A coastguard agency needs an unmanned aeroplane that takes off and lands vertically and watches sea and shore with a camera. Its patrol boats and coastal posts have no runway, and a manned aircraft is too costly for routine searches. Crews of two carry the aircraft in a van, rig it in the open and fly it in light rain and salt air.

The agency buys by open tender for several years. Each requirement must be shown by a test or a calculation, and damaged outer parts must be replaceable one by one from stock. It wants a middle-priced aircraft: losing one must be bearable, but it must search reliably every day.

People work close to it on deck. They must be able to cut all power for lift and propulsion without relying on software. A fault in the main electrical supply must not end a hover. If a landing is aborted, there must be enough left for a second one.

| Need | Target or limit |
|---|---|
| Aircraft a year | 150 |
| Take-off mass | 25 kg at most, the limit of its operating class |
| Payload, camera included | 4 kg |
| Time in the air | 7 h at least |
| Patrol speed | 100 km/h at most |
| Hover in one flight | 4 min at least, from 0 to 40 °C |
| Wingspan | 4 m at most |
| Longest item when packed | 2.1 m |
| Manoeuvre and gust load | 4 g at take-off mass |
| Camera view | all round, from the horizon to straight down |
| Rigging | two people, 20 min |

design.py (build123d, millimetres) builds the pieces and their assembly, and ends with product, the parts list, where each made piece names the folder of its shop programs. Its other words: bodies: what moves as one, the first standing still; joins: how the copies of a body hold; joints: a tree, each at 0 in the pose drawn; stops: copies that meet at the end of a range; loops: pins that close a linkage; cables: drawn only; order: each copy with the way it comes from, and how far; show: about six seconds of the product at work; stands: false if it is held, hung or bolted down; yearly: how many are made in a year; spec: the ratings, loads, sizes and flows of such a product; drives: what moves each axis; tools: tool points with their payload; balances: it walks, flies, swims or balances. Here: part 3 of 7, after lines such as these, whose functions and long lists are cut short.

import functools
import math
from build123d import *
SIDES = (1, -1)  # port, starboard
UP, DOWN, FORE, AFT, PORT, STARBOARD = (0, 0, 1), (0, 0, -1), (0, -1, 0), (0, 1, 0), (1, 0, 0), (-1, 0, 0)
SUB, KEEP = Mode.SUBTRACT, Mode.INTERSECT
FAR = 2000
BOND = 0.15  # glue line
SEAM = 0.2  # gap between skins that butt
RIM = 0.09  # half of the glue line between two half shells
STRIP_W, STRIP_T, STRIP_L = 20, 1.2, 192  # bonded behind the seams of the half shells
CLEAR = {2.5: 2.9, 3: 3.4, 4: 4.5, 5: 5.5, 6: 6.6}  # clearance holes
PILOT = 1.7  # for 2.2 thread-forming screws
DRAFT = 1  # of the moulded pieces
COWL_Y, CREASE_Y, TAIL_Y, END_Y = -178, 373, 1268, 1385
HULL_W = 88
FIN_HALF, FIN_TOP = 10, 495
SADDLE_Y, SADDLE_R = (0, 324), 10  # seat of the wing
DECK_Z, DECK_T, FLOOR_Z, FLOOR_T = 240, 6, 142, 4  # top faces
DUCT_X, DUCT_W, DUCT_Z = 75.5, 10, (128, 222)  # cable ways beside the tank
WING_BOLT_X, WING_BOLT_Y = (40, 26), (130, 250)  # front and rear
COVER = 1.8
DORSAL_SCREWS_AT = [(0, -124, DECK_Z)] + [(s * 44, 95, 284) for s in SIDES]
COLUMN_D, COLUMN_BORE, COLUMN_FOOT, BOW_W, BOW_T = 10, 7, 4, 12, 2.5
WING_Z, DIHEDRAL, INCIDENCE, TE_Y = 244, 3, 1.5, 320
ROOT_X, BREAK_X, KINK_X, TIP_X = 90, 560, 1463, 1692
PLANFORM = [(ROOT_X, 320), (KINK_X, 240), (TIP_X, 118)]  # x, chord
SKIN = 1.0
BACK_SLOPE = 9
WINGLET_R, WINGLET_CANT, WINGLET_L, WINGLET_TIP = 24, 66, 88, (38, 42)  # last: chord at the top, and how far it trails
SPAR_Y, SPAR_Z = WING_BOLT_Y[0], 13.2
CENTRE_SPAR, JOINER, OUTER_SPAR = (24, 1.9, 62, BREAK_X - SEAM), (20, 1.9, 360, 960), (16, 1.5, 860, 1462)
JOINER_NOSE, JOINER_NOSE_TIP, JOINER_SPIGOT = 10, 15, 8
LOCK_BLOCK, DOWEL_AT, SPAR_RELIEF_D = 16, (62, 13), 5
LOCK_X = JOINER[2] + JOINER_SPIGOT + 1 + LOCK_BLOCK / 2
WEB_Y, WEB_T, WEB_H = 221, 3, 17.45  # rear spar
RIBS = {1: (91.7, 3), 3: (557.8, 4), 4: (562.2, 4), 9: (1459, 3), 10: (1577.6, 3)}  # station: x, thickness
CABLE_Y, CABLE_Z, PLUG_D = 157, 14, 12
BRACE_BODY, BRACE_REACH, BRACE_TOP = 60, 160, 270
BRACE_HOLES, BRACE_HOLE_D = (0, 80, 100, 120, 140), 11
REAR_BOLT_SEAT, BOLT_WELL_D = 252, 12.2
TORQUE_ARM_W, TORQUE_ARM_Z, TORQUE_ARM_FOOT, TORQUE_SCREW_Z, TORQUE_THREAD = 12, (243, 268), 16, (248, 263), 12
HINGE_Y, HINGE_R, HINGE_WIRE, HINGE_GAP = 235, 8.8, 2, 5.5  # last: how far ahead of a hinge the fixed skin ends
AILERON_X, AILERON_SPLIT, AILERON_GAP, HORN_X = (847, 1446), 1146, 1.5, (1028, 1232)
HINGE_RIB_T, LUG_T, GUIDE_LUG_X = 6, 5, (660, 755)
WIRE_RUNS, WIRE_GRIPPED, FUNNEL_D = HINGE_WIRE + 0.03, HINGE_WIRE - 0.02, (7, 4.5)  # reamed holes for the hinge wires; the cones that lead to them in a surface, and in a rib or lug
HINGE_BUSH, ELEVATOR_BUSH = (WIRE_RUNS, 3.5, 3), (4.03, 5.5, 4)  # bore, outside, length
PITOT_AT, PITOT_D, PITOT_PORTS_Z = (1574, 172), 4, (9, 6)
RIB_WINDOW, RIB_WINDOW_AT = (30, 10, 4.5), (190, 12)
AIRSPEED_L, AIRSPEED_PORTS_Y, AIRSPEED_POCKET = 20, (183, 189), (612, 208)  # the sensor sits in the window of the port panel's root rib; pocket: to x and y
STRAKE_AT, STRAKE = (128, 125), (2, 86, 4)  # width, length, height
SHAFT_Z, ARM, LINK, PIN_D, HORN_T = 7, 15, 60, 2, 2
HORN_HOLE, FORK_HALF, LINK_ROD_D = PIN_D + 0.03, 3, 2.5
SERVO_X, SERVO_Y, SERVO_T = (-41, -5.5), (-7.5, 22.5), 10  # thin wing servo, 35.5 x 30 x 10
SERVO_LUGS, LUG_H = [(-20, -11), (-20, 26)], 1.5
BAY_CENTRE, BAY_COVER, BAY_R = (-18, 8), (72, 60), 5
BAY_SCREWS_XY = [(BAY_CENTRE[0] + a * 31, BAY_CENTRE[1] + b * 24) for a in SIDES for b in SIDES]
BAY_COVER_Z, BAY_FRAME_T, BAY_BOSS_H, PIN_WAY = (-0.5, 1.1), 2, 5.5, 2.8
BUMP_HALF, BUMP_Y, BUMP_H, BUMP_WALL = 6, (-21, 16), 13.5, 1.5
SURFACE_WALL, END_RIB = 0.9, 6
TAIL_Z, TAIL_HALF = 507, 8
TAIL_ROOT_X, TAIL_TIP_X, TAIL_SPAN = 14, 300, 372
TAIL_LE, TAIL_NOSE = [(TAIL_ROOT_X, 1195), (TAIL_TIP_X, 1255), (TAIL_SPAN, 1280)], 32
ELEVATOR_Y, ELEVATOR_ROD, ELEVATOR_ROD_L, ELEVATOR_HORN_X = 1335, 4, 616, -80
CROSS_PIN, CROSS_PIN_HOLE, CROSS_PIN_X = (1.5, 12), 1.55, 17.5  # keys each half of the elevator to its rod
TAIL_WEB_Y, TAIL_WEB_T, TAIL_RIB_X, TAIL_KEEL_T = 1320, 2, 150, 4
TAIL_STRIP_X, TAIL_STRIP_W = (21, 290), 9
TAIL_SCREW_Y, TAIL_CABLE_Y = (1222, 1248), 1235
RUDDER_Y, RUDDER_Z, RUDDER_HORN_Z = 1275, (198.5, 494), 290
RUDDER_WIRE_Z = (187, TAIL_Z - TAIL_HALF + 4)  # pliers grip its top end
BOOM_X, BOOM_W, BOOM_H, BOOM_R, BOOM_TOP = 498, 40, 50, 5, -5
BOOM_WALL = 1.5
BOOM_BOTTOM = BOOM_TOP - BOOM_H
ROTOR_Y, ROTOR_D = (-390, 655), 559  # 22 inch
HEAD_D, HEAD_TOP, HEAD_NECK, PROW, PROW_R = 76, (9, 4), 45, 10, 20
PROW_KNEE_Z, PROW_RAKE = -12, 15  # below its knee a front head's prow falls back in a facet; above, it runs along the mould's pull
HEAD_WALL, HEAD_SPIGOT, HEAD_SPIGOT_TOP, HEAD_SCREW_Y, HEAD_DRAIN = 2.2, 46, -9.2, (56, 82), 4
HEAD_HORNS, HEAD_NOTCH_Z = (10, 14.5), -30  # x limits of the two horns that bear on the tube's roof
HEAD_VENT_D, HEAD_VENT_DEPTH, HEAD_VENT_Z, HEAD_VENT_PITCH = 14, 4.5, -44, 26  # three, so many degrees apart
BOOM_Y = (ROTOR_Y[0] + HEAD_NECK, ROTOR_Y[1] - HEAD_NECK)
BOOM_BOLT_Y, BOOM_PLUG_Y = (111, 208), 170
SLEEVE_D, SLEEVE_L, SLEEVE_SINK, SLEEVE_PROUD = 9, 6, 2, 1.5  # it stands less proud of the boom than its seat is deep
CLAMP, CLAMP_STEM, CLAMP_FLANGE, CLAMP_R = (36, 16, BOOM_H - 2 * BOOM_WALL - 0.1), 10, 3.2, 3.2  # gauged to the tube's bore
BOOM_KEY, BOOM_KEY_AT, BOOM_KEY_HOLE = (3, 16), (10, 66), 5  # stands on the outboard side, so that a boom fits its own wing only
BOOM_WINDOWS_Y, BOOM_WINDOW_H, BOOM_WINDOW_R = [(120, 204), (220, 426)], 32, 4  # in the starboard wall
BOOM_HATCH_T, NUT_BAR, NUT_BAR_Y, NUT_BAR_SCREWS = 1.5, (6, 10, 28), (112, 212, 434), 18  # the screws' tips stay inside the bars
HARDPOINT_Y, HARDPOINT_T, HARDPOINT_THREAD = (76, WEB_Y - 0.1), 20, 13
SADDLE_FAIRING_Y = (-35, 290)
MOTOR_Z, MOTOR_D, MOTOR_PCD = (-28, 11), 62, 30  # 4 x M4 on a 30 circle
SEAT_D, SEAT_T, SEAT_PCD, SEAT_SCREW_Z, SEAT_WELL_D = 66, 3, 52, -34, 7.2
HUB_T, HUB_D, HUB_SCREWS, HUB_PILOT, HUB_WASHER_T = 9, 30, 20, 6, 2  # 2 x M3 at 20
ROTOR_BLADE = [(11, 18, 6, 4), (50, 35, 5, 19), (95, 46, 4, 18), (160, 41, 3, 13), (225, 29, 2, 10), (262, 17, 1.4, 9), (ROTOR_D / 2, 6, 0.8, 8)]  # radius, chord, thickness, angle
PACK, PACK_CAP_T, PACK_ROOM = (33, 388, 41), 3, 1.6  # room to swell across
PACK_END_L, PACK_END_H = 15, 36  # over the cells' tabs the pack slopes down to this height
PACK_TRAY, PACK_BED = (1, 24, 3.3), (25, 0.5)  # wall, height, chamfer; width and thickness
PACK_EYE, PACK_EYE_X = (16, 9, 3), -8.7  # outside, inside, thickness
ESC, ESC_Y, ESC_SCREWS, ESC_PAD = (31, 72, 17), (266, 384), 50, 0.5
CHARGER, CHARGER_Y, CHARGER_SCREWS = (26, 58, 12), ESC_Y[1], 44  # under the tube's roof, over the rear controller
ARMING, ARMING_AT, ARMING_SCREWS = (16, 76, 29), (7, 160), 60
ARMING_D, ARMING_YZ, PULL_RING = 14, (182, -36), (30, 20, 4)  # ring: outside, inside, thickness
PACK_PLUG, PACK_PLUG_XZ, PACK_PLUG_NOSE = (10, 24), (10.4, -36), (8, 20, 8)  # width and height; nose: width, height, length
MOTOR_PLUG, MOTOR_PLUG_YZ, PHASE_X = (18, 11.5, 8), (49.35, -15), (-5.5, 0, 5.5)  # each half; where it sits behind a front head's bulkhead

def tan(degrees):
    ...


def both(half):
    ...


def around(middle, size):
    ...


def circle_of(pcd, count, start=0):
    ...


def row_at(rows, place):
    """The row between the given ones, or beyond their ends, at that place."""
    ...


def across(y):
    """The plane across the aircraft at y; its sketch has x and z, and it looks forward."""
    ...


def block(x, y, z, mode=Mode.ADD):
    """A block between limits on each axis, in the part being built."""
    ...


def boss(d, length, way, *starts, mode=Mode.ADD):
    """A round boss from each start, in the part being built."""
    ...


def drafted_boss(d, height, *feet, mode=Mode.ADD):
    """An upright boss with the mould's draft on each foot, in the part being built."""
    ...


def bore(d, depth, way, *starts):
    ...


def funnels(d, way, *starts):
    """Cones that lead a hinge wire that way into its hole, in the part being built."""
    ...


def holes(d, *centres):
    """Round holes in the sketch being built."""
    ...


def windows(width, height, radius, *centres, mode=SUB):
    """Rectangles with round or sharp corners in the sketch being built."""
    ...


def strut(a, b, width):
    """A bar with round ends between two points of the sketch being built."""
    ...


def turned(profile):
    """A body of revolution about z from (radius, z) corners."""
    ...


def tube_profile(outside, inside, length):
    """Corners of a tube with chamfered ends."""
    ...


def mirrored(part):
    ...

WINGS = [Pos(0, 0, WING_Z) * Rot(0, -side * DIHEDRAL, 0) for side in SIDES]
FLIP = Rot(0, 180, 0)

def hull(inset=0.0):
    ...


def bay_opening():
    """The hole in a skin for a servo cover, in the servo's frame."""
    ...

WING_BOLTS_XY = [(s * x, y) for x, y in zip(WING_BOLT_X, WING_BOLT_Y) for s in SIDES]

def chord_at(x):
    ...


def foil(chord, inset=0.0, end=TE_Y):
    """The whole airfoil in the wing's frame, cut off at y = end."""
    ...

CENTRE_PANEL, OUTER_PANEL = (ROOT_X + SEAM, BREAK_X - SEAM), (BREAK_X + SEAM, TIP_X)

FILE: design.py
def make_strake():
    width, length, height = STRAKE
    with BuildPart() as strake:
        with BuildSketch(Plane.YZ):
            Polygon((-length / 2, 0), (-length / 2, -1), (-length / 3, -height), (length / 2 - height, -height), (length / 2, -1), (length / 2, 0), align=None)
        extrude(amount=width / 2, both=True)
    return strake.part


def rib(station):
    """All but the root rib have the whole chord; the aileron wire lies between ribs 3 and 9."""
    x, thickness = RIBS[station]
    at_break, in_tip = abs(x - BREAK_X) < 5, x > KINK_X
    chord = chord_at(x + thickness / 2)
    with BuildPart() as piece:
        with BuildSketch(Plane.YZ):
            add(foil(chord, SKIN + BOND, WEB_Y if station == 1 else TE_Y - 18))
            if in_tip:
                holes(8, (TE_Y - 0.75 * chord, 9), (TE_Y - 0.6 * chord, 9))
            else:
                side = next(s for s, _, start, end in (CENTRE_SPAR, JOINER, OUTER_SPAR) if start < x < end)
                windows(side + 0.2, side + 0.2, 0, (SPAR_Y, SPAR_Z))
                if side == CENTRE_SPAR[0]:
                    windows(side + 0.2, 4, 0, (SPAR_Y, 0))
                holes(PLUG_D + 0.2, (CABLE_Y, CABLE_Z))
                windows(*RIB_WINDOW, RIB_WINDOW_AT)
                if at_break:
                    holes(6.2 if x < BREAK_X else 6.1, DOWEL_AT)
                    holes(9 if x > BREAK_X else 7, (HINGE_Y, HINGE_R) if x > BREAK_X else (HINGE_Y + 12, HINGE_R - 1))  # pliers reach the hinge wire
                elif (nose := SPAR_Y - 24 - (TE_Y - 0.9 * chord)) > 16:
                    windows(nose, 12, 5.5, (SPAR_Y - 24 - nose / 2, 13))
        extrude(amount=thickness / 2, both=True)
    return piece.part


def make_rib_1():
    return rib(1)


def make_rib_3():
    return rib(3)


def make_rib_4():
    return rib(4)


def make_rib_9():
    return rib(9)


def make_rib_10():
    return rib(10)


def box_spar(spar):
    side, wall, start, end = spar
    with BuildPart() as tube:
        with BuildSketch(Plane.YZ):
            RectangleRounded(side, side, wall)
            Rectangle(side - 2 * wall, side - 2 * wall, mode=SUB)
        extrude(amount=(end - start) / 2, both=True)
    return tube.part


def lock_hole(spar):
    """Where the panel's lock screw enters a spar, from below."""
    return (LOCK_X - (spar[2] + spar[3]) / 2, 0, -spar[0] / 2)


def make_centre_spar():
    with BuildPart() as spar:
        add(box_spar(CENTRE_SPAR))
        bore(CLEAR[4], 4, UP, lock_hole(CENTRE_SPAR))
    return spar.part


def make_joiner():
    with BuildPart() as spar:
        add(box_spar(JOINER))
        bore(CLEAR[4], 4, UP, lock_hole(JOINER))
    return spar.part


def make_joiner_nose():
    """Leads the joiner into the centre spar from 2.5 mm aside; its spigot lies below z = 0."""
    side, wall = JOINER[:2]
    with BuildPart() as nose:
        for z, width in ((0, side), (JOINER_NOSE, JOINER_NOSE_TIP)):
            with BuildSketch(Plane.XY.offset(z)):
                RectangleRounded(width, width, wall)
        loft()
        block(both(LOCK_BLOCK / 2), both(LOCK_BLOCK / 2), (-JOINER_SPIGOT, 0))
        bore(12, JOINER_NOSE + JOINER_SPIGOT, DOWN, (0, 0, JOINER_NOSE))
    return nose.part


def make_lock_block():
    """Bonded into the joiner's end; it takes the panel's lock screw."""
    with BuildPart() as piece:
        Box(LOCK_BLOCK, LOCK_BLOCK, LOCK_BLOCK)
        bore(4, LOCK_BLOCK, UP, (0, 0, -LOCK_BLOCK / 2))
    return piece.part


def make_outer_spar():
    return box_spar(OUTER_SPAR)


CENTRE_WEB, OUTER_WEB = (CENTRE_PANEL[0], around(*RIBS[3])[0]), (around(*RIBS[4])[1], around(*RIBS[9])[0])


def rear_spar(limits):
    with BuildPart() as web:
        with BuildSketch(across(WEB_Y + WEB_T)):
            windows(limits[1] - limits[0], WEB_H, 0, (0, SKIN + BOND + WEB_H / 2), mode=Mode.ADD)
        extrude(amount=WEB_T)
    return web.part


def make_centre_rear_spar():
    return rear_spar(CENTRE_WEB)


def make_outer_rear_spar():
    return rear_spar(OUTER_WEB)


def wing_point(x, z):
    """A point of the port wing's frame, as x and z of the aircraft."""
    point = (WINGS[0] * Pos(x, 0, z)).position
    return (point.X, point.Z)


BRACE_HOLES_XZ = [(s * x, z) for x, z in (wing_point(x, SPAR_Z) for x in BRACE_HOLES) for s in SIDES[: 1 + (x > 1)]]
BRACE_HOLES_XZ[0] = (0, BRACE_HOLES_XZ[0][1])
BRACE_Y = around(SPAR_Y, JOINER[0])
TORQUE_SCREWS_XZ = [(s * WING_BOLT_X[1], z) for s in SIDES for z in TORQUE_SCREW_Z]


def make_dihedral_brace():
    """Joins the two centre spars and carries the wing's front bolts."""
    low, high = around(SPAR_Z, JOINER[0])
    lead_in = 1.5
    half = [(BRACE_BODY - 8, DECK_Z), wing_point(BRACE_BODY, low), wing_point(BRACE_REACH - 4, low), wing_point(BRACE_REACH, low + lead_in), wing_point(BRACE_REACH, high - lead_in),
            wing_point(BRACE_REACH - 4, high), (wing_point(BRACE_BODY, high)[0] - (wing_point(BRACE_BODY, high)[1] - BRACE_TOP) / tan(DIHEDRAL), BRACE_TOP)]
    with BuildPart() as brace:
        with BuildSketch(across(SPAR_Y)) as side_view:
            Polygon(*half, *[(-x, z) for x, z in reversed(half)], align=None)
            fillet([v for v in side_view.vertices() if abs(abs(v.X) - half[1][0]) < 0.01], 7)
            holes(BRACE_HOLE_D, *BRACE_HOLES_XZ)
            holes(CLEAR[5], *TORQUE_SCREWS_XZ)
        extrude(amount=JOINER[0] / 2, both=True)
        bore(CLEAR[6], 50, UP, *[(x, y, DECK_Z) for x, y in WING_BOLTS_XY[:2]])
    return brace.part


TORQUE_ARM_HOLES, TORQUE_ARM_HOLE_D = [(166, 254), (181, 252.5), (196, 251)], 9


def make_torque_arm():
    """Carries the booms' pitching moment from the brace to a rear wing bolt, and bridges the tank's strap: 25 N m, 30 MPa."""
    (low, high), (heel, toe) = TORQUE_ARM_Z, around(WING_BOLT_Y[1], TORQUE_ARM_FOOT)
    ramp = heel - 2 * (low - DECK_Z)
    with BuildPart() as arm:
        with BuildSketch(Plane.YZ) as side_view:
            Polygon((BRACE_Y[1], low), (ramp, low), (heel, DECK_Z), (toe, DECK_Z), (toe, REAR_BOLT_SEAT), (ramp, REAR_BOLT_SEAT), (BRACE_Y[1] + TORQUE_THREAD, high), (BRACE_Y[1], high), align=None)
            fillet([v for v in side_view.vertices() if abs(v.X - ramp) < 0.01], 12)
            holes(TORQUE_ARM_HOLE_D, *TORQUE_ARM_HOLES)
        extrude(amount=TORQUE_ARM_W / 2, both=True)
        bore(5, TORQUE_THREAD, AFT, *[(0, BRACE_Y[1], z) for z in TORQUE_SCREW_Z])
        bore(CLEAR[6], REAR_BOLT_SEAT - DECK_Z, UP, (0, WING_BOLT_Y[1], DECK_Z))
    return arm.part


SPAR_RELIEFS_YZ = [(SPAR_Y + a * (CENTRE_SPAR[0] / 2 - 1.1), SPAR_Z + b * (CENTRE_SPAR[0] / 2 - 1.1)) for a in SIDES for b in SIDES]


def make_hardpoint():
    """Bonded round the spar; the boom bolts to its underside."""
    with BuildPart() as hardpoint:
        with BuildSketch(Plane.YZ):
            add(foil(chord_at(BOOM_X + HARDPOINT_T / 2), SKIN + BOND, HARDPOINT_Y[1]))
            windows(FAR, FAR, 0, (HARDPOINT_Y[0] - FAR / 2, 0))
            windows(HARDPOINT_Y[1] - HARDPOINT_Y[0], -2 * BOOM_TOP, 0, (sum(HARDPOINT_Y) / 2, 0), mode=Mode.ADD)
            windows(CENTRE_SPAR[0] + 0.2, CENTRE_SPAR[0] + 0.2, 0, (SPAR_Y, SPAR_Z))
            holes(SPAR_RELIEF_D, *SPAR_RELIEFS_YZ)
            windows(38, 14, 5, (169, CABLE_Z + 1))
            holes(14, (92, SPAR_Z))
        extrude(amount=HARDPOINT_T / 2, both=True)
        bolts = [(0, y, BOOM_TOP) for y in BOOM_BOLT_Y]
        bore(SLEEVE_D + 0.1, SLEEVE_SINK, UP, *bolts)
        bore(5, HARDPOINT_THREAD, UP, *bolts)
        bore(PLUG_D + 0.1, 15, UP, (0, BOOM_PLUG_Y, BOOM_TOP))
    return hardpoint.part


@functools.cache
def wing_centre_body(inset=0.0):
    reach = ROOT_X - 1.6 * inset
    section = foil(PLANFORM[0][1], inset, TE_Y - 70 * (inset > 0))
    with BuildPart() as body:
        loft([frame * (Plane.YZ.offset(x) * section) for frame, x in ((WINGS[1], -reach), (Pos(0, 0, WING_Z), 0), (WINGS[0], reach))], ruled=True)
    return body.part


def make_wing_centre():
    sockets = [(s * DUCT_X, CABLE_Y, DECK_Z) for s in SIDES]
    rear_bolts = [(x, y, DECK_Z) for x, y in WING_BOLTS_XY[2:]]
    with BuildPart() as centre:
        with BuildSketch(Plane.YZ):
            windows(SADDLE_Y[1] - SADDLE_Y[0], 60, SADDLE_R, (sum(SADDLE_Y) / 2, DECK_Z + 30), mode=Mode.ADD)
        extrude(amount=HULL_W + 1, both=True)
        add(hull(), mode=KEEP)
        add(wing_centre_body())
        with BuildPart(mode=SUB):
            add(wing_centre_body(COVER))
            block(both(82), (14, 238), (DECK_Z, 252))
            block(both(70), (230, 316), (DECK_Z, 253))
            bore(24, 60, UP, *rear_bolts)
            bore(PLUG_D + 5, 11, UP, *sockets)
            block((-HULL_W, -DUCT_X), around(CABLE_Y, 10), (DECK_Z, DECK_Z + 11), SUB)
            block((DUCT_X, HULL_W), around(CABLE_Y, 10), (DECK_Z, DECK_Z + 11), SUB)
        boss(10, 12, DOWN, *DORSAL_SCREWS_AT[1:])
        bore(4, 9, DOWN, *DORSAL_SCREWS_AT[1:])
        for side, wing in zip(SIDES, WINGS):
            with BuildSketch(Plane(wing) * Plane.YZ.offset(side * 75).location):
                windows(CENTRE_SPAR[0] + 0.4, CENTRE_SPAR[0] + 0.4 + 20, 0, (SPAR_Y, SPAR_Z - 10), mode=Mode.ADD)
                with Locations((CABLE_Y, CABLE_Z)):
                    Circle(5)
            extrude(amount=side * 20, mode=SUB)
        bore(PLUG_D + 0.2, 13, UP, *sockets)
        bore(BOLT_WELL_D, 60, UP, *[(x, y, z) for (x, y), z in zip(WING_BOLTS_XY, (BRACE_TOP, BRACE_TOP, REAR_BOLT_SEAT, REAR_BOLT_SEAT))])
        for x, y, _ in rear_bolts:  # seats of the torque arms
            block(around(x, TORQUE_ARM_W + 2 * BOND), (WEB_Y, y + TORQUE_ARM_FOOT / 2 + BOND), (DECK_Z, REAR_BOLT_SEAT + BOND), SUB)
    return centre.part


@functools.cache
def make_port_winglet():
    chord, sections = chord_at(TIP_X + SEAM), []
    for step in range(4):
        bend = Pos(TIP_X + SEAM, step, WINGLET_R) * Rot(0, -WINGLET_CANT * step / 3, 0) * Pos(0, 0, -WINGLET_R)
        sections.append(bend * (Plane.YZ * foil(chord - 6 * step)))
    top = bend * Pos(WINGLET_L, WINGLET_TIP[1] - 3, 0) * (Plane.YZ * foil(WINGLET_TIP[0]))
    with BuildPart() as winglet:
        loft(sections)
        loft([sections[-1], top])
        extrude(Plane.YZ.offset(TIP_X + 1) * foil(chord_at(TIP_X), SKIN + BOND, TE_Y - 20), amount=13, dir=STARBOARD)  # plug
    return winglet.part


def make_starboard_winglet():
    return mirrored(make_port_winglet())


def make_pitot_mast():
    """Total pressure enters at the head's nose, static pressure by the holes round it."""
    height, nose = 54, -14
    with BuildPart() as mast:
        boss(PITOT_D, height + 4, UP, (0, 0, -3.5))
        boss(7, 6 - nose, FORE, (0, 6, height))
        fillet(mast.edges().filter_by(GeomType.CIRCLE).group_by(Axis.Y)[0], 2.5)
        bore(1.5, 5, AFT, (0, nose, height))
        for x, z in circle_of(7, 4, 45):
            bore(0.8, 1.5, (-x, 0, -z), (x, nose / 2, height + z))
    return mast.part


AIRSPEED_X = BREAK_X + 2 * SEAM + AIRSPEED_L


def make_airspeed_sensor():
    """One diaphragm between the probe's two pressures; it is reached with the port outer panel off."""
    with BuildPart() as sensor:
        with BuildSketch(Plane.YZ.offset(AIRSPEED_X)):
            windows(RIB_WINDOW[0] - 2 * BOND, RIB_WINDOW[1] - 2 * BOND, RIB_WINDOW[2] - BOND, RIB_WINDOW_AT, mode=Mode.ADD)
        extrude(amount=-AIRSPEED_L)
        boss(2, 4, PORT, *[(AIRSPEED_X, y, RIB_WINDOW_AT[1]) for y in AIRSPEED_PORTS_Y])
    return sensor.part


# ---------------------------------------------------------------- Control surfaces and their drives

def wedge(radius, chord, slopes, inset=0.0):
    """Section of a control surface about its hinge: a round nose, and two faces that close at their slopes."""
    r = radius - inset
    height = lambda slope, y: r / math.cos(math.radians(slope)) - y * tan(slope)
    end = min(chord, (sum(height(s, 0) for s in slopes) - 1.5) / sum(map(tan, slopes))) if inset else chord
    upper, lower = [(r * math.sin(math.radians(s)), face * r * math.cos(math.radians(s))) for face, s in zip(SIDES, slopes)]
    with BuildSketch() as section:
        with BuildLine():
            ThreePointArc(upper, (-r, 0), lower)
            Polyline(lower, (end, -height(slopes[1], end)), (end, height(slopes[0], end)), upper)
        make_face()
    return section.sketch


AILERON = (HINGE_R, TE_Y - HINGE_Y, (BACK_SLOPE + INCIDENCE, 0))
ELEVATOR = (TAIL_HALF, END_Y - ELEVATOR_Y, (8, 8))
RUDDER = (FIN_HALF, END_Y - RUDDER_Y, (4.7, 4.7))
HORN_FOOT = ((5, 24), -3.5)  # its ends and its top, from the hinge


def control_surface(shape, span, horn=None, pivot=HINGE_WIRE + 0.4, solid_end=0, bushes=()):
    """A hollow surface along x about its hinge, with end ribs and a socket for its horn. Bushes sit flush at the two given x, and funnels lead the wire through."""
    hollow = (span[0] + END_RIB + solid_end, span[1] - END_RIB)
    with BuildPart() as surface:
        extrude(Plane.YZ.offset(span[0]) * wedge(*shape), amount=span[1] - span[0], dir=PORT)
        with BuildPart(mode=SUB):
            extrude(Plane.YZ.offset(hollow[0]) * wedge(*shape, SURFACE_WALL), amount=hollow[1] - hollow[0], dir=PORT)
            if horn is not None:
                block(around(horn, 7), both(FAR), both(FAR), SUB)
        for end, bush, s in zip(hollow, bushes, SIDES):
            boss(FUNNEL_D[0] + 2, 4, (-s, 0, 0), (end + 3 * s, 0, 0))
            funnels(FUNNEL_D[0], (-s, 0, 0), (end + 3 * s, 0, 0), (horn + 3.5 * s, 0, 0))
            bore(HINGE_BUSH[1] + 0.1, HINGE_BUSH[2], (s, 0, 0), (bush, 0, 0))
        bore(pivot, span[1] - span[0], PORT, (span[0], 0, 0))
        bore(5, END_RIB + solid_end + 1, PORT, (span[0], 14, 0))  # for the powder
        bore(5, END_RIB + 1, STARBOARD, (span[1], 14, 0))
        if horn is not None:
            block(around(horn, HORN_T + 0.2), (HORN_FOOT[0][0] - 0.1, HORN_FOOT[0][1] + 0.1), (-20, HORN_FOOT[1]), SUB)
    return surface.part


LUG_X = around(AILERON_SPLIT, LUG_T + 1)
AILERON_BUSH_X = [(AILERON_X[0] + AILERON_GAP, LUG_X[0]), (LUG_X[1], AILERON_X[1] - AILERON_GAP)]  # inner and outer aileron
RUDDER_SPAN = (RUDDER_HORN_Z - RUDDER_Z[1], RUDDER_HORN_Z - RUDDER_Z[0])


@functools.cache
def aileron(which):
    span = [(AILERON_X[0] + AILERON_GAP, AILERON_SPLIT - 0.5), (AILERON_SPLIT + 0.5, AILERON_X[1] - AILERON_GAP)][which]
    with BuildPart() as piece:
        add(control_surface(AILERON, [x - HORN_X[which] for x in span], horn=0, bushes=[x - HORN_X[which] for x in AILERON_BUSH_X[which]]))
        block(around(AILERON_SPLIT - HORN_X[which], LUG_T + 1), (-20, 8), both(20), SUB)
    return piece.part


def make_port_inner_aileron():
    return aileron(0)


def make_port_outer_aileron():
    return aileron(1)


def make_starboard_inner_aileron():
    return mirrored(aileron(0))


def make_starboard_outer_aileron():
    return mirrored(aileron(1))


def make_hinge_rib():
    """Closes the wing at each end of the ailerons and grips their wire, which pliers draw out again."""
    with BuildPart() as piece:
        with BuildSketch(Plane.YZ):
            add(foil(chord_at(AILERON_X[1] + HINGE_RIB_T), SKIN + BOND))
            windows(FAR, FAR, 0, (WEB_Y + WEB_T - FAR / 2, 0))
            holes(WIRE_GRIPPED, (HINGE_Y, HINGE_R))
        extrude(amount=HINGE_RIB_T / 2, both=True)
        for s in SIDES:
            funnels(FUNNEL_D[1], (-s, 0, 0), (s * HINGE_RIB_T / 2, HINGE_Y, HINGE_R))
    return piece.part


def make_hinge_lug():
    """Carries the wire between the ailerons; two more guide it from the panel's root."""
    back = WEB_Y + WEB_T
    with BuildPart() as lug:
        with BuildSketch(Plane.YZ):
            with Locations((HINGE_Y, HINGE_R)):
                Circle(5)
            Polygon((back, HINGE_R - 7), (HINGE_Y, HINGE_R - 5), (HINGE_Y, HINGE_R + 5), (back, HINGE_R + 7), align=None)
            holes(WIRE_RUNS, (HINGE_Y, HINGE_R))
        extrude(amount=LUG_T / 2, both=True)
        for s in SIDES:
            funnels(FUNNEL_D[1], (-s, 0, 0), (s * LUG_T / 2, HINGE_Y, HINGE_R))
        block(both(14), (back, back + 1.5), around(HINGE_R, 14))
    return lug.part


AILERON_WIRE_X = (BREAK_X + 0.5, OUTER_WEB[1] - 0.1)


def wire(d, length):
    with BuildPart() as piece:
        boss(d, length, PORT, (-length / 2, 0, 0))
    return piece.part


def make_aileron_wire():
    return wire(HINGE_WIRE, AILERON_WIRE_X[1] - AILERON_WIRE_X[0])


def make_rudder_wire():
    """Pressed into the fin cap, so that it stays while the tailplane is off."""
    return wire(HINGE_WIRE, RUDDER_WIRE_Z[1] - RUDDER_WIRE_Z[0])


def make_horn():
    (front, rear), top = HORN_FOOT
    with BuildPart() as horn:
        with BuildSketch(Plane.YZ):
            Polygon((front, top), (front, -10.5), (0, 3 - ARM), (0, -3 - ARM), (4, -3 - ARM), (rear, -9), (rear, top), align=None)
            with Locations((0, -ARM)):
                Circle(3)
            holes(HORN_HOLE, (0, -ARM))
        extrude(amount=HORN_T / 2, both=True)
    return horn.part


LUG_Z = around(SHAFT_Z, LUG_H)


def make_servo():
    with BuildPart() as case:
        block(SERVO_X, SERVO_Y, around(SHAFT_Z, SERVO_T))
        fillet(case.edges().filter_by(Axis.X), 1.5)
        with BuildSketch(Plane.XY.offset(LUG_Z[0])):
            strut(*SERVO_LUGS, 6)
            holes(2.4, *SERVO_LUGS)
        extrude(amount=LUG_H)
        bore(5.1, 6, STARBOARD, (SERVO_X[1], 0, SHAFT_Z))
    return case.part


def lever():
    """An arm that hangs from the x axis, with its pin hole."""
    with BuildPart() as arm:
        with BuildSketch(Plane.YZ):
            strut((0, 0), (0, -ARM), 6)
            Circle(4)
            holes(HORN_HOLE, (0, -ARM))
        extrude(amount=HORN_T / 2, both=True)
    return arm.part


def make_servo_output():
    with BuildPart() as output:
        add(lever())
        boss(5, 5.9 - SERVO_X[1], STARBOARD, (0, 0, 0))
        boss(7, -SERVO_X[1] - 0.1, STARBOARD, (0, 0, 0))
    return output.part


def make_pushrod():
    with BuildPart() as rod:
        boss(LINK_ROD_D, LINK - 16, AFT, (0, 8, 0))
        for pin, way, hole in ((0, 1, PIN_D - 0.02), (LINK, -1, HORN_HOLE)):
            with BuildSketch(Plane.YZ):
                strut((pin, 0), (pin + way * 9, 0), 4.6)
                holes(hole, (pin, 0))
            extrude(amount=FORK_HALF, both=True)
            block(both(HORN_T / 2 + 0.15), around(pin, 14), both(5), SUB)
    return rod.part


def make_clevis_pin():
    """Joins a pushrod to its horn; the clip at the end of its spring leaf snaps over the rod, and a thumb opens it."""
    leaf, clip, face = 0.3, (-17, -14), FORK_HALF + 0.05
    with BuildPart() as pin:
        boss(PIN_D, FORK_HALF + face, STARBOARD, (face, 0, 0))
        block((face, face + leaf), (clip[0], 2), both(2))
        block((0, face), clip, both(leaf))
        with BuildSketch(across(clip[1])):
            Circle(LINK_ROD_D / 2 + leaf)
        extrude(amount=clip[1] - clip[0])
        bore(LINK_ROD_D, clip[1] - clip[0], AFT, (0, clip[0], 0))
        block((-LINK_ROD_D, 0), clip, both(LINK_ROD_D / 2 - 0.35), SUB)
    return pin.part


def servo_posts(foot):
    drafted_boss(5.5, LUG_Z[0] - foot, *[(x, y, foot) for x, y in SERVO_LUGS])
    bore(PILOT, LUG_Z[0] - foot + 0.4, DOWN, *[(x, y, LUG_Z[0]) for x, y in SERVO_LUGS])


def bump(inset=0.0):
    """Covers the servo's arm; with an inset it is the hollow, which opens aft and into the bay."""
    (front, rear), depth, half, top = BUMP_Y, BUMP_H - inset, BUMP_HALF - inset, BAY_COVER_Z[inset > 0]
    front, rear = front + 1.1 * inset, rear + inset
    with BuildPart() as body:
        with BuildSketch(Plane.YZ):
            with BuildLine():
                Bezier((front, top), (front + 5, 2.5 - depth), (-9, -depth), (2, -depth))
                Polyline((2, -depth), (rear - 1, 1 - depth), (rear, top), (front, top))
            make_face()
        extrude(amount=half, both=True)
        with BuildSketch(Plane.XZ):
            Polygon((half, top), (-half, top), (depth * tan(2 * DRAFT) - half, -depth - 1), (half - depth * tan(2 * DRAFT), -depth - 1), align=None)
        extrude(amount=30, both=True, mode=KEEP)
        fillet([e for e in body.edges() if abs(e.center().X) > 3 and e.center().Z < -3 and e.center().Y < 12], 2.2 - inset)
    return body.part


def servo_cover_body():
    outside, inside = BAY_COVER_Z
    with BuildPart() as body:
        with BuildSketch(Plane.XY.offset(outside)):
            windows(*BAY_COVER, BAY_R, BAY_CENTRE, mode=Mode.ADD)
        extrude(amount=inside - outside)
        add(bump())
    return body.part


def moulded_servo_cover():
    with BuildPart() as cover:
        add(servo_cover_body())
        add(bump(BUMP_WALL), mode=SUB)
        bore(2.5, 3, DOWN, *[(x, y, BAY_COVER_Z[1]) for x, y in BAY_SCREWS_XY])
        servo_posts(BAY_COVER_Z[1])
    return cover.part


def make_servo_cover():
    with BuildPart() as cover:
        add(moulded_servo_cover())
        bore(PIN_WAY, 10, PORT, (0, 0, SHAFT_Z - ARM))  # way for the pin
    return cover.part


def servo_frame_body():
    with BuildPart() as body:
        with BuildSketch(Plane.XY.offset(BAY_COVER_Z[1])):
            windows(BAY_COVER[0] + 9, BAY_COVER[1] + 9, 8, BAY_CENTRE, mode=Mode.ADD)
        extrude(amount=BAY_FRAME_T)
    return body.part


def make_servo_frame():
    with BuildPart() as frame:
        add(servo_frame_body())
        with BuildSketch(Plane.XY.offset(BAY_COVER_Z[1])):
            windows(52, 50, 3, BAY_CENTRE, mode=Mode.ADD)
        extrude(amount=BAY_FRAME_T, mode=SUB)
        drafted_boss(5.5, BAY_BOSS_H, *[(x, y, BAY_COVER_Z[1]) for x, y in BAY_SCREWS_XY])
        drafted_boss(PILOT + BAY_BOSS_H * tan(DRAFT), BAY_BOSS_H, *[Pos(x, y, BAY_COVER_Z[1] + BAY_BOSS_H) * FLIP for x, y in BAY_SCREWS_XY], mode=SUB)
    return frame.part


# ---------------------------------------------------------------- Tail

TAIL_SKIN_END = ELEVATOR_Y - HINGE_GAP
TAIL_PANEL = (TAIL_ROOT_X + SEAM, TAIL_TIP_X)


def tail_nose(x, face, inset, half=TAIL_HALF):
    lead, height = row_at(TAIL_LE, x)[1], face * (half - inset)
    return [(lead + inset, 0), (lead + inset, 0.62 * height), (lead + 0.4 * TAIL_NOSE, height), (lead + TAIL_NOSE, height)]


def tail_section(x, inset=0.0, end=None, half=TAIL_HALF):
    """The tailplane's section at x, cut off at y = end, or else whole."""
    aft = [(end, half - inset), (end, inset - half)] if end else [(ELEVATOR_Y + 1, half), (END_Y, 1), (END_Y, -1), (ELEVATOR_Y + 1, -half)]
    with BuildSketch() as section:
        with BuildLine():
            upper, lower = [tail_nose(x, face, inset, half) for face in SIDES]
            Bezier(*upper)
            Bezier(*lower)
            Polyline(upper[-1], *aft, lower[-1])
        make_face()
    return section.sketch


def half_tail(inset):
    with BuildPart() as body:
        for x in (TAIL_PANEL[0] - 3 - 3 * inset, TAIL_PANEL[1] + 3 + 3 * inset):
            lead, poles, end = row_at(TAIL_LE[:2], x)[1], tail_nose(TAIL_ROOT_X, 1, inset), TAIL_SKIN_END + 3 + 3 * inset
            poles = [(y + lead - TAIL_LE[0][1], z) for y, z in poles]
            with BuildSketch(Plane.YZ.offset(x)):
                with BuildLine():
                    Bezier(*poles)
                    Polyline(poles[-1], (end, poles[-1][1]), (end + 0.6, -3 - inset), (poles[0][0] - 0.2, -3 - inset), poles[0])
                make_face()
        loft(ruled=True)
    return body.part


@functools.cache
def make_tail_skin():
    """Upper port; turned over, it is the lower starboard skin."""
    with BuildPart() as skin:
        add(half_tail(0))
        add(half_tail(SKIN), mode=SUB)
        block(TAIL_PANEL, (0, TAIL_SKIN_END), (RIM, 50), KEEP)
    return skin.part


def make_mirrored_tail_skin():
    return mirrored(make_tail_skin())


def tail_skin_cuts():
    with BuildSketch() as cuts:
        with Locations((ELEVATOR_HORN_X, ELEVATOR_Y - LINK)):
            add(bay_opening().mirror(Plane.YZ))
    return cuts.sketch


def make_tail_servo_skin():
    with BuildPart() as skin:
        add(make_mirrored_tail_skin())
        extrude(tail_skin_cuts(), amount=50, both=True, mode=SUB)
    return skin.part


def make_tail_spar():
    with BuildPart() as spar:
        with BuildSketch(across(TAIL_WEB_Y + TAIL_WEB_T)):
            Rectangle(2 * TAIL_TIP_X, 2 * (TAIL_HALF - SKIN - BOND))
        extrude(amount=TAIL_WEB_T)
    return spar.part


def make_tail_rib():
    with BuildPart() as piece:
        with BuildSketch(Plane.YZ):
            add(tail_section(TAIL_RIB_X + 1.5, SKIN + BOND, TAIL_WEB_Y))
            windows(56, 6, 2.5, (1282, 0))
            windows(2 * TAIL_STRIP_W + 1, 2 * TAIL_HALF, 0, (row_at(TAIL_LE, TAIL_RIB_X + 1.5)[1], 0))
        extrude(amount=1.5, both=True)
    return piece.part


def make_tail_seam_strip():
    """Backs the seam of the tailplane's leading edge."""
    leads = [(x, row_at(TAIL_LE, x)[1]) for x in TAIL_STRIP_X]
    with BuildPart() as strip:
        for inset, mode in ((SKIN + BOND, Mode.ADD), (SKIN + BOND + STRIP_T, SUB)):
            loft([Plane.YZ.offset(x) * tail_section(x, inset, TAIL_WEB_Y) for x in TAIL_STRIP_X], ruled=True, mode=mode)
        with BuildSketch():
            Polygon(*leads, *[(x, y + TAIL_STRIP_W) for x, y in leads[::-1]], align=None)
        extrude(amount=TAIL_HALF, both=True, mode=KEEP)
    return strip.part

def make_tail_centre():
    screws = [(0, y, -TAIL_HALF) for y in TAIL_SCREW_Y]
    with BuildPart() as centre:
        with BuildSketch(Plane.YZ):  # crest
            with BuildLine():
                Bezier((1203, 0), (1205, 24), (1250, 26), (1300, 0))
                Line((1300, 0), (1203, 0))
            make_face()
        extrude(amount=7, both=True)
        fillet([e for e in centre.edges() if e.center().Z > 5], 4)
        extrude(Plane.YZ * tail_section(TAIL_ROOT_X), amount=TAIL_ROOT_X, both=True)
        for s in SIDES:  # ledges under the skins
            extrude(Plane.YZ.offset(s * (TAIL_ROOT_X - 1)) * tail_section(TAIL_ROOT_X + 6, SKIN + BOND, 1246), amount=7, dir=(s, 0, 0))
        with BuildSketch(Plane.YZ):
            windows(TAIL_WEB_T + 0.2, 2 * (TAIL_HALF - SKIN), 0, (TAIL_WEB_Y + TAIL_WEB_T / 2, 0), mode=Mode.ADD)
            with Locations((ELEVATOR_Y, 0)):
                Circle(ELEVATOR_ROD / 2 + 0.15)
        extrude(amount=30, both=True, mode=SUB)
        for s in SIDES:  # pockets beside a web
            with BuildSketch(Plane.YZ.offset(s * TAIL_KEEL_T / 2)):
                windows(54, 12, 4, (1286, 0), mode=Mode.ADD)
            extrude(amount=s * TAIL_ROOT_X, mode=SUB)
            bore(ELEVATOR_BUSH[1] + 0.1, ELEVATOR_BUSH[2], (-s, 0, 0), (s * TAIL_ROOT_X, ELEVATOR_Y, 0))
        bore(5, RUDDER_WIRE_Z[1] - TAIL_Z + TAIL_HALF + 0.5, UP, (0, RUDDER_Y, -TAIL_HALF))
        bore(PLUG_D + 0.2, 12, UP, (0, TAIL_CABLE_Y, -TAIL_HALF))
        block((-30, 0), around(TAIL_CABLE_Y, 6), (-TAIL_HALF + 4, 4), SUB)
        bore(CLEAR[4], 40, UP, *screws)
        bore(8, 40, UP, *[(x, y, 0) for x, y, _ in screws])
    return centre.part


def make_tail_tip():
    with BuildPart() as tip:
        loft([Plane.YZ.offset(x) * tail_section(x, half=half) for x, half in ((TAIL_TIP_X + SEAM, TAIL_HALF), (TAIL_SPAN - 6, 5.5), (TAIL_SPAN, 2))], ruled=True)
        extrude(Plane.YZ.offset(TAIL_TIP_X + 1) * tail_section(TAIL_TIP_X, SKIN + BOND, TAIL_WEB_Y - BOND), amount=10, dir=STARBOARD)
        loft([Plane.YZ.offset(x) * tail_section(max(x, TAIL_TIP_X), inset, TAIL_WEB_Y - 2) for x, inset in ((TAIL_TIP_X - 10, 2.5), (TAIL_TIP_X + 2, 2.5), (TAIL_SPAN - 12, 3.8))], ruled=True, mode=SUB)
        bore(ELEVATOR_ROD + 0.3, 9, PORT, (TAIL_TIP_X, ELEVATOR_Y, 0))
        bore(ELEVATOR_BUSH[1] + 0.1, ELEVATOR_BUSH[2], PORT, (TAIL_TIP_X + SEAM, ELEVATOR_Y, 0))
    return tip.part


def elevator_half(horn):
    with BuildPart() as half:
        add(control_surface(ELEVATOR, (TAIL_ROOT_X + 0.5, TAIL_TIP_X - 0.5), horn, ELEVATOR_ROD + 0.1))
        bore(CROSS_PIN_HOLE, 2 * TAIL_HALF + 2, DOWN, (CROSS_PIN_X, 0, TAIL_HALF + 1))
    return half.part


def make_port_elevator():
    return elevator_half(None)


def make_starboard_elevator():
    return elevator_half(-ELEVATOR_HORN_X)


def make_elevator_rod():
    with BuildPart() as rod:
        add(wire(ELEVATOR_ROD, ELEVATOR_ROD_L))
        bore(CROSS_PIN_HOLE, 2 * ELEVATOR_ROD, DOWN, *[(s * CROSS_PIN_X, 0, ELEVATOR_ROD) for s in SIDES])
    return rod.part


def make_rudder():
    top, relief = RUDDER_SPAN[0], 13
    with BuildPart() as rudder:
        add(control_surface(RUDDER, RUDDER_SPAN, horn=0, solid_end=relief - 4, bushes=RUDDER_SPAN))
        with BuildSketch():  # room for the elevator
            Polygon((top, ELEVATOR_Y - RUDDER_Y), (top + relief, RUDDER[1]), (top, RUDDER[1]), align=None)
        extrude(amount=20, both=True, mode=SUB)
    return rudder.part


# ---------------------------------------------------------------- Booms

BOOM_MID = (BOOM_TOP + BOOM_BOTTOM) / 2
BOOM_FLOOR, BOOM_ROOF = BOOM_BOTTOM + BOOM_WALL, BOOM_TOP - BOOM_WALL
ESC_SCREWS_Y = [y + s * ESC_SCREWS / 2 for y in ESC_Y for s in SIDES]
CHARGER_SCREWS_Y = around(CHARGER_Y, CHARGER_SCREWS)
ARMING_SCREWS_XY = [(ARMING_AT[0], y) for y in around(ARMING_AT[1], ARMING_SCREWS)]
BOOM_HATCH_SCREWS_YZ = [(y, z) for y in NUT_BAR_Y for z in around(BOOM_MID, NUT_BAR_SCREWS)]
# x, y, diameter
BOOM_TOP_HOLES = [(0, y, SLEEVE_D + 0.1) for y in BOOM_BOLT_Y] + [(0, BOOM_PLUG_Y, PLUG_D + 0.1)] + [(0, y, CLEAR[3]) for y in CHARGER_SCREWS_Y]
BOOM_BOTTOM_HOLES = [(0, y, CLEAR[5]) for y in BOOM_BOLT_Y] + [(0, y, CLEAR[3]) for y in ESC_SCREWS_Y]
BOOM_BOTTOM_HOLES += [(x, y, CLEAR[3]) for x, y in ARMING_SCREWS_XY] + [(0, y + way * screw, CLEAR[4]) for y, way in zip(ROTOR_Y, SIDES) for screw in HEAD_SCREW_Y]


def boom_section(inset=0.0):
    with BuildSketch() as section:
        windows(BOOM_W - 2 * inset, BOOM_H - 2 * inset, max(BOOM_R - inset, 1), (0, BOOM_MID), mode=Mode.ADD)
    return section.sketch


def boom_windows():
    with BuildSketch() as openings:
        for front, rear in BOOM_WINDOWS_Y:
            windows(rear - front, BOOM_WINDOW_H, BOOM_WINDOW_R, ((front + rear) / 2, BOOM_MID), mode=Mode.ADD)
    return openings.sketch


def make_boom_tube():
    with BuildPart() as tube:
        with BuildSketch(across(BOOM_Y[1])):
            add(boom_section())
            add(boom_section(BOOM_WALL), mode=SUB)
        extrude(amount=BOOM_Y[1] - BOOM_Y[0])
        for drilled, z, way in ((BOOM_TOP_HOLES, BOOM_TOP, DOWN), (BOOM_BOTTOM_HOLES, BOOM_BOTTOM, UP)):
            for x, y, d in drilled:
                bore(d, 2 * BOOM_WALL, way, (x, y, z))
        with BuildSketch(Plane.YZ):
            add(boom_windows())
            with Locations(*BOOM_HATCH_SCREWS_YZ):
                Circle(CLEAR[3] / 2)
        extrude(amount=-BOOM_W, mode=SUB)
    return tube.part


def make_boom_hatch():
    """Closes the windows through which the boom is fitted out and wired, and carries shear across them."""
    with BuildPart() as hatch:
        with BuildSketch(Plane.YZ.offset(-BOOM_W / 2)):
            windows(NUT_BAR_Y[-1] - NUT_BAR_Y[0] + 12, BOOM_H - 2 * BOOM_R, BOOM_WINDOW_R, ((NUT_BAR_Y[0] + NUT_BAR_Y[-1]) / 2, BOOM_MID), mode=Mode.ADD)
            holes(CLEAR[3], *BOOM_HATCH_SCREWS_YZ)
            holes(ARMING_D + 1, ARMING_YZ)
        extrude(amount=-BOOM_HATCH_T)
    return hatch.part


def make_nut_bar():
    """Bonded inside the tube's wall; it takes two screws of the hatch."""
    with BuildPart() as bar:
        with BuildSketch(Plane.YZ):
            RectangleRounded(*NUT_BAR[1:], 2)
            holes(3, *[(0, z) for z in both(NUT_BAR_SCREWS / 2)])
        extrude(amount=NUT_BAR[0])
    return bar.part


SLEEVE, SLEEVE_Z = tube_profile(SLEEVE_D, 5.3, SLEEVE_L), BOOM_TOP + SLEEVE_PROUD - SLEEVE_L
CLAMP_TOP = BOOM_MID + CLAMP[2] / 2


def make_boom_sleeve():
    """Locates the boom in its hardpoint, and bears none of the bolt's pull."""
    return turned(SLEEVE)


def make_clamp_block():
    """Fills the tube at a bolt, which so clamps floor, block and roof to the hardpoint; its flanges take the load from the side walls. The leads pass beside its stem."""
    width, length, height = CLAMP
    with BuildPart() as clamp:
        with BuildSketch(across(0)):
            windows(width, height, 3, (0, BOOM_MID), mode=Mode.ADD)
            windows(width, height - 2 * CLAMP_FLANGE, CLAMP_R, *[(s * (CLAMP_STEM + width) / 2, BOOM_MID) for s in SIDES])
        extrude(amount=length / 2, both=True)
        bore(CLEAR[5], height, DOWN, (0, 0, CLAMP_TOP))
        bore(SLEEVE_D + 0.1, CLAMP_TOP - SLEEVE_Z, DOWN, (0, 0, CLAMP_TOP))
    return clamp.part


# The lift pack, its tray, two caps and its plug are one cassette, between the front head and the first clamp block.
CASSETTE_Y = (BOOM_Y[0] + HEAD_SPIGOT, BOOM_BOLT_Y[0] - CLAMP[1] / 2)
PACK_Y, PACK_Z = sum(CASSETTE_Y) / 2, BOOM_FLOOR + PACK_TRAY[0] + PACK_BED[1]
PACK_MID = PACK_Z + PACK_END_H / 2


def pack_tray_line(inset=0.0):
    """Corners of the tray's outside in x and z, or of what lies so far inside it."""
    wall, height, corner = PACK_TRAY
    x, slant = (PACK[0] + PACK_ROOM) / 2 + wall, corner + inset * tan(22.5)
    half = [(x - slant, BOOM_FLOOR + inset), (x - inset, BOOM_FLOOR + slant), (x - inset, BOOM_FLOOR + height)]
    return [(-x, z) for x, z in half[::-1]] + half


PACK_TRAY_SECTION = pack_tray_line() + pack_tray_line(PACK_TRAY[0])[::-1]


def make_pack_tray():
    """Lies on the tube's floor; it bears the pack along its whole length and insulates it."""
    with BuildPart() as tray:
        with BuildSketch(across(CASSETTE_Y[1])):
            Polygon(*PACK_TRAY_SECTION, align=None)
        extrude(amount=CASSETTE_Y[1] - CASSETTE_Y[0], dir=FORE)
    return tray.part


def make_pack_bed():
    with BuildPart() as bed:
        block(both(PACK_BED[0] / 2), around(PACK_Y, PACK[1]), (PACK_Z - PACK_BED[1], PACK_Z))
    return bed.part


def make_pack_cap():
    """Bonded in the tray's end; its wall, at y = 0, presses on a pad. Its horns keep the cassette on the floor, and the motor's leads pass between them.

    The rear one holds the pack's plug; a hook in the front one's eye draws the cassette out.
    """
    wall, (outside, inside, thickness), horn = PACK_CAP_T, PACK_EYE, 2
    rim, top, eye = BOOM_FLOOR + PACK_TRAY[1] + BOND, PACK_Z + PACK_END_H, (wall + outside / 2, PACK_MID)
    with BuildPart() as cap:
        with BuildSketch(across(wall)):
            add(boom_section(BOOM_WALL + 0.2))
            windows(BOOM_W, BOOM_H, 0, (0, rim - BOOM_H / 2))
            windows(BOOM_W - 2 * (BOOM_WALL + 0.2 + horn), BOOM_H, horn, (0, top + BOOM_H / 2))
            Polygon(*[(x, z + (z > BOOM_MID)) for x, z in pack_tray_line(PACK_TRAY[0] + BOND)], align=None)
            windows(PACK_PLUG[0] + 2 * BOND, PACK_PLUG[1] + 2 * BOND, 0, PACK_PLUG_XZ)
        extrude(amount=wall, dir=FORE)
        with BuildSketch(Plane.YZ.offset(PACK_EYE_X)):
            windows(outside / 2, outside, 0, (wall + outside / 4, PACK_MID), mode=Mode.ADD)
            with Locations(eye):
                Circle(outside / 2)
            holes(inside, eye)
        extrude(amount=thickness / 2, both=True)
    return cap.part


def make_boom_saddle():
    front, rear = SADDLE_FAIRING_Y
    with BuildPart() as saddle:
        with BuildSketch(Plane.YZ):
            with BuildLine():
                Bezier((front, BOOM_TOP + 1), (front + 25, BOOM_TOP + 3), (0, 8), (24, 8))
                Polyline((24, 8), (60, 8), (60, 0), (rear, 0), (rear, BOOM_TOP), (front, BOOM_TOP), (front, BOOM_TOP + 1))
            make_face()
            add(foil(chord_at(BOOM_X - BOOM_W / 2), -0.6), mode=SUB)
        extrude(amount=BOOM_W / 2 - 3, both=True)
        block(both(HARDPOINT_T / 2 + 0.3), (HARDPOINT_Y[0] - 0.3, rear - 6), both(20), SUB)
        bore(BOOM_KEY[0] + 0.1, 10, UP, *[(s * BOOM_KEY_AT[0], BOOM_KEY_AT[1], BOOM_TOP) for s in SIDES])
    return saddle.part


SEAT_SCREWS_XY, MOTOR_SCREWS_XY = circle_of(SEAT_PCD, 4, 45), circle_of(MOTOR_PCD, 4)
SEAT_Z = MOTOR_Z[0] - SEAT_T
HEAD_FLOOR = BOOM_BOTTOM - 1


def head_body(top, prow, inset=0.0):
    """The tub round a motor, with the channel that enters the tube; with an inset it is the room in both."""
    radius, neck, floor = HEAD_D / 2 - inset, HEAD_NECK - inset, BOOM_FLOOR + BOND + inset
    half = lambda z: BOOM_W / 2 - BOOM_WALL - BOND - inset + (z - HEAD_SPIGOT_TOP) * tan(DRAFT)
    with BuildPart() as body:
        with BuildSketch(Plane.XY.offset(top)) as plan:
            Circle(radius)
            windows(BOOM_W + 1 - 2 * inset, neck, 0, (0, neck / 2), mode=Mode.ADD)
            fillet([v for v in plan.vertices() if 20 < v.Y < neck - 1], 12 + inset)
            if prow:
                reach = HEAD_D / 2 + prow - PROW_R
                flank = Vector(1, 0).rotate(Axis.Z, -math.degrees(math.asin((HEAD_D / 2 - PROW_R) / reach)))
                corners = [flank * radius, flank * (PROW_R - inset) + Vector(0, -reach)]
                Polygon(*[(-p.X, p.Y) for p in corners], *[(p.X, p.Y) for p in corners[::-1]], align=None)
                with Locations((0, -reach)):
                    Circle(PROW_R - inset)
        extrude(amount=HEAD_FLOOR + inset - top, taper=DRAFT)
        if prow:
            split(bisect_by=Plane((0, -HEAD_D / 2 - prow, PROW_KNEE_Z), z_dir=(0, -1, -tan(PROW_RAKE))).offset(-inset), keep=Keep.BOTTOM)
        fillet([e for e in body.faces().sort_by(Axis.Z)[0].edges() if e.center().Y < neck - 2], 4 - inset)
        with BuildSketch(across(HEAD_NECK + HEAD_SPIGOT + 2 + inset)) as channel:
            Polygon((half(top), top), (-half(top), top), (-half(floor), floor), (half(floor), floor), align=None)
            fillet(channel.vertices().group_by(Axis.Y)[0], 3.5 - inset)
        extrude(amount=HEAD_SPIGOT + 17)
    return body.part


def head_outside(top, prow):
    """With the end of the channel, which stops the pack, and the wells for the seat's screws."""
    end = lambda z: (HEAD_NECK + HEAD_SPIGOT + (z - HEAD_SPIGOT_TOP) * tan(DRAFT), z)
    with BuildPart() as body:
        add(head_body(top, prow))
        with BuildSketch(Plane.YZ):
            Polygon(end(top), end(HEAD_FLOOR), (100, HEAD_FLOOR), (100, top), align=None)
        extrude(amount=BOOM_W, both=True, mode=SUB)
        drafted_boss(SEAT_WELL_D, SEAT_SCREW_Z - HEAD_FLOOR, *[(x, y, HEAD_FLOOR) for x, y in SEAT_SCREWS_XY], mode=SUB)
    return body.part


def head_bulkhead():
    """Crosses the channel in the tube's mouth; its horns hand the rotor's thrust to the tube's roof."""
    (inside, outside), middle, roof = HEAD_HORNS, HEAD_NECK + 3, BOOM_TOP - BOOM_WALL - 0.05
    floor, side = BOOM_FLOOR + HEAD_WALL, BOOM_W / 2 - BOOM_WALL - HEAD_WALL + 0.5
    half = [(side - 1, floor), (side, HEAD_SPIGOT_TOP), (outside, roof), (inside, roof), (inside - 1, HEAD_NOTCH_Z)]
    with BuildPart() as wall:
        with BuildSketch(across(middle)):
            Polygon(*half, *[(-x, z) for x, z in half[::-1]], align=None)
        extrude(amount=HEAD_WALL, both=True)
        with BuildSketch(Plane.YZ):
            root = HEAD_WALL + 1.2 * (roof - floor) * tan(DRAFT)
            Polygon(*[(y, floor) for y in around(middle, root)], *[(y, roof) for y in around(middle, HEAD_WALL)[::-1]], align=None)
        extrude(amount=BOOM_W, both=True, mode=KEEP)
    return wall.part


def moulded_head(top, prow):
    inserts = [(0, y, BOOM_FLOOR + BOND) for y in HEAD_SCREW_Y]
    with BuildPart() as head:
        add(head_outside(top, prow))
        with BuildPart(mode=SUB):
            add(head_body(top, prow, HEAD_WALL))
            drafted_boss(SEAT_WELL_D + 2 * HEAD_WALL, SEAT_Z - HEAD_FLOOR, *[(x, y, HEAD_FLOOR) for x, y in SEAT_SCREWS_XY], mode=SUB)
            drafted_boss(COLUMN_D, 7.5, *inserts, mode=SUB)
        floors = (HEAD_FLOOR + HEAD_WALL, inserts[0][2] + HEAD_WALL)
        fillet([e for e in head.edges().filter_by(GeomType.CIRCLE) if e.is_closed and any(abs(e.center().Z - z) < 0.01 for z in floors)], 0.6)
        with BuildSketch(Plane.YZ):  # the walls run down to the tube
            Polygon((HEAD_NECK - 20, top), (HEAD_NECK - 2, BOOM_TOP), (HEAD_NECK, HEAD_SPIGOT_TOP), (100, HEAD_SPIGOT_TOP), (100, top), align=None)
        extrude(amount=HEAD_D, both=True, mode=SUB)
        add(head_bulkhead())
        bore(5, 7.5, UP, *inserts)
        bore(HEAD_DRAIN, HEAD_WALL, UP, (0, 0, HEAD_FLOOR))  # lets the rain out
        bore(CLEAR[3], 10, UP, *[(x, y, SEAT_SCREW_Z) for x, y in SEAT_SCREWS_XY])
    return head.part


def head_vents(side):
    """Where each vent enters the tub's wall, under the motor, and which way it goes."""
    ways = [Vector(-side, 0).rotate(Axis.Z, k * HEAD_VENT_PITCH) for k in (-1, 0, 1)]
    return [(Vector(0, 0, HEAD_VENT_Z) - way * HEAD_D / 2, way) for way in ways]


def motor_head(top, prow, side):
    """The air that the motor's bell pumps through its windings passes the vents."""
    with BuildPart() as head:
        add(moulded_head(top, prow))
        for start, way in head_vents(side):
            bore(HEAD_VENT_D, HEAD_VENT_DEPTH, way, start)
    return head.part


def make_front_motor_head():
    return motor_head(HEAD_TOP[0], PROW, -1)


def make_rear_motor_head():
    return motor_head(HEAD_TOP[1], 0, 1)


def make_motor_seat():
    with BuildPart() as plate:
        with BuildSketch(Plane.XY.offset(SEAT_Z)):
            Circle(SEAT_D / 2)
            holes(16, (0, 0))
            holes(CLEAR[4], *MOTOR_SCREWS_XY)
            holes(3, *SEAT_SCREWS_XY)
            holes(24, *circle_of(SEAT_D + 2, 4))  # ways for the cooling air
        extrude(amount=SEAT_T)
    return plate.part


def make_lift_stator():
    base = MOTOR_Z[0]
    with BuildPart() as stator:
        add(turned([(4.05, base), (24, base), (24, base + 8), (11, base + 8), (11, base + 10), (26, base + 10), (26, base + 29), (4.05, base + 29)]))
        bore(4, 7, UP, *[(x, y, base) for x, y in MOTOR_SCREWS_XY])
    return stator.part


HUB_SCREWS_XY = circle_of(HUB_SCREWS, 2)


def make_lift_rotor():
    base, top = MOTOR_Z
    with BuildPart() as bell:
        add(turned([(0, base + 1), (4, base + 1), (4, base + 29.1), (9, base + 29.1), (9, base + 31), (26.5, base + 31), (26.5, base + 9), (MOTOR_D / 2, base + 9), (MOTOR_D / 2, top - 5),
                    (HUB_D / 2, top - 1.5), (HUB_D / 2, top), (HUB_PILOT / 2, top), (HUB_PILOT / 2, top + HUB_T + HUB_WASHER_T), (0, top + HUB_T + HUB_WASHER_T)]))
        bore(8, 10, DOWN, *[(x, y, top) for x, y in circle_of(42, 8)])
        bore(3, 7, DOWN, *[(x, y, top) for x, y in HUB_SCREWS_XY])
    return bell.part


def propeller(blade, hub_d, hub_t, hand):
    """Two twisted blades along y on a hub that stands on z = 0; hand 1 pulls toward +z when it turns counter-clockwise."""
    with BuildPart() as one:
        for radius, chord, thickness, angle in blade:
            with BuildSketch(across(-radius) * Pos(0, hub_t / 2 + 0.5) * Rot(0, 0, hand * angle)):
                with BuildLine():
                    lead = hand * chord / 2
                    for rise in (0.8 * thickness, -0.55 * thickness):
                        Bezier((lead, 0), (lead, rise), (-0.4 * lead, rise), (-lead, 0))
                make_face()
        loft()
    with BuildPart() as whole:
        boss(hub_d, hub_t, UP, (0, 0, 0))
        with PolarLocations(0, 2):
            add(one.part)
    return whole.part


@functools.cache
def make_cw_propeller():
    with BuildPart() as piece:
        add(propeller(ROTOR_BLADE, HUB_D, HUB_T, -1))
        bore(HUB_PILOT + 0.1, HUB_T, UP, (0, 0, 0))
        bore(3.2, HUB_T, UP, *[(x, y, 0) for x, y in HUB_SCREWS_XY])
    return piece.part


def make_ccw_propeller():
    return mirrored(make_cw_propeller())


def make_rotor_washer():
    with BuildPart() as washer:
        with BuildSketch():
            Circle(HUB_D / 2 - 1)
            holes(HUB_PILOT + 0.3, (0, 0))
            holes(CLEAR[3], *HUB_SCREWS_XY)
        extrude(amount=HUB_WASHER_T)
    return washer.part


def cooled_case(size, screws):
    """A bought unit that the boom's wall cools, with its thermal pad, which lies on z = 0."""
    width, length, height = size
    with BuildPart() as case:
        block(both(width / 2), both(length / 2), (ESC_PAD, height))
        chamfer(case.edges().filter_by(Axis.Y), 1.5)
        block(both(width / 2 - 3), both(length / 2 - 3), (0, ESC_PAD))
        bore(3, 6, UP, *[(0, s * screws / 2, 0) for s in SIDES])
    return case.part


def make_speed_controller():
    return cooled_case(ESC, ESC_SCREWS)


def make_pack_charger():
    """Refills its boom's lift pack from the generator in cruise, so that the landing starts on a full pack."""
    return cooled_case(CHARGER, CHARGER_SCREWS)


def make_motor_plug():
    """Ends a front motor's leads; its flange is bonded behind the head's bulkhead."""
    (width, length, height), (y, z) = MOTOR_PLUG, MOTOR_PLUG_YZ
    with BuildPart() as plug:
        block(both(width / 2), (y, y + length), around(z, height))
        block(both(HEAD_HORNS[1] - 1), (y, y + 2), around(z, height + 2))
        motor_plug_nose(Mode.ADD)
    return plug.part


def motor_plug_nose(mode):
    """One bevelled corner keys it, in the part being built."""
    (width, length, height), (y, z) = MOTOR_PLUG, MOTOR_PLUG_YZ
    with BuildSketch(across(y + length)) as nose:
        windows(width - 2, height - 2, 0, (0, z), mode=Mode.ADD)
        chamfer(nose.vertices().group_by(Axis.Y)[-1].sort_by(Axis.X)[-1], 2)
    return extrude(nose.sketch, amount=-7, mode=mode)


def make_motor_socket():
    (width, length, height), (y, z) = MOTOR_PLUG, MOTOR_PLUG_YZ
    with BuildPart() as socket:
        block(both(width / 2), (y + length, y + 2 * length), around(z, height))
        motor_plug_nose(SUB)
    return socket.part


ARMING_FACE, ARMING_FRONT, ARMING_MOUTH = ARMING_AT[0] - ARMING[0] / 2, ARMING_AT[1] - ARMING[1] / 2, 2 - BOOM_W / 2


def pack_plug_nose(mode):
    """In the part being built."""
    (width, height, length), (x, z) = PACK_PLUG_NOSE, PACK_PLUG_XZ
    block(around(x, width), (ARMING_FRONT, ARMING_FRONT + length), around(z, height), mode)
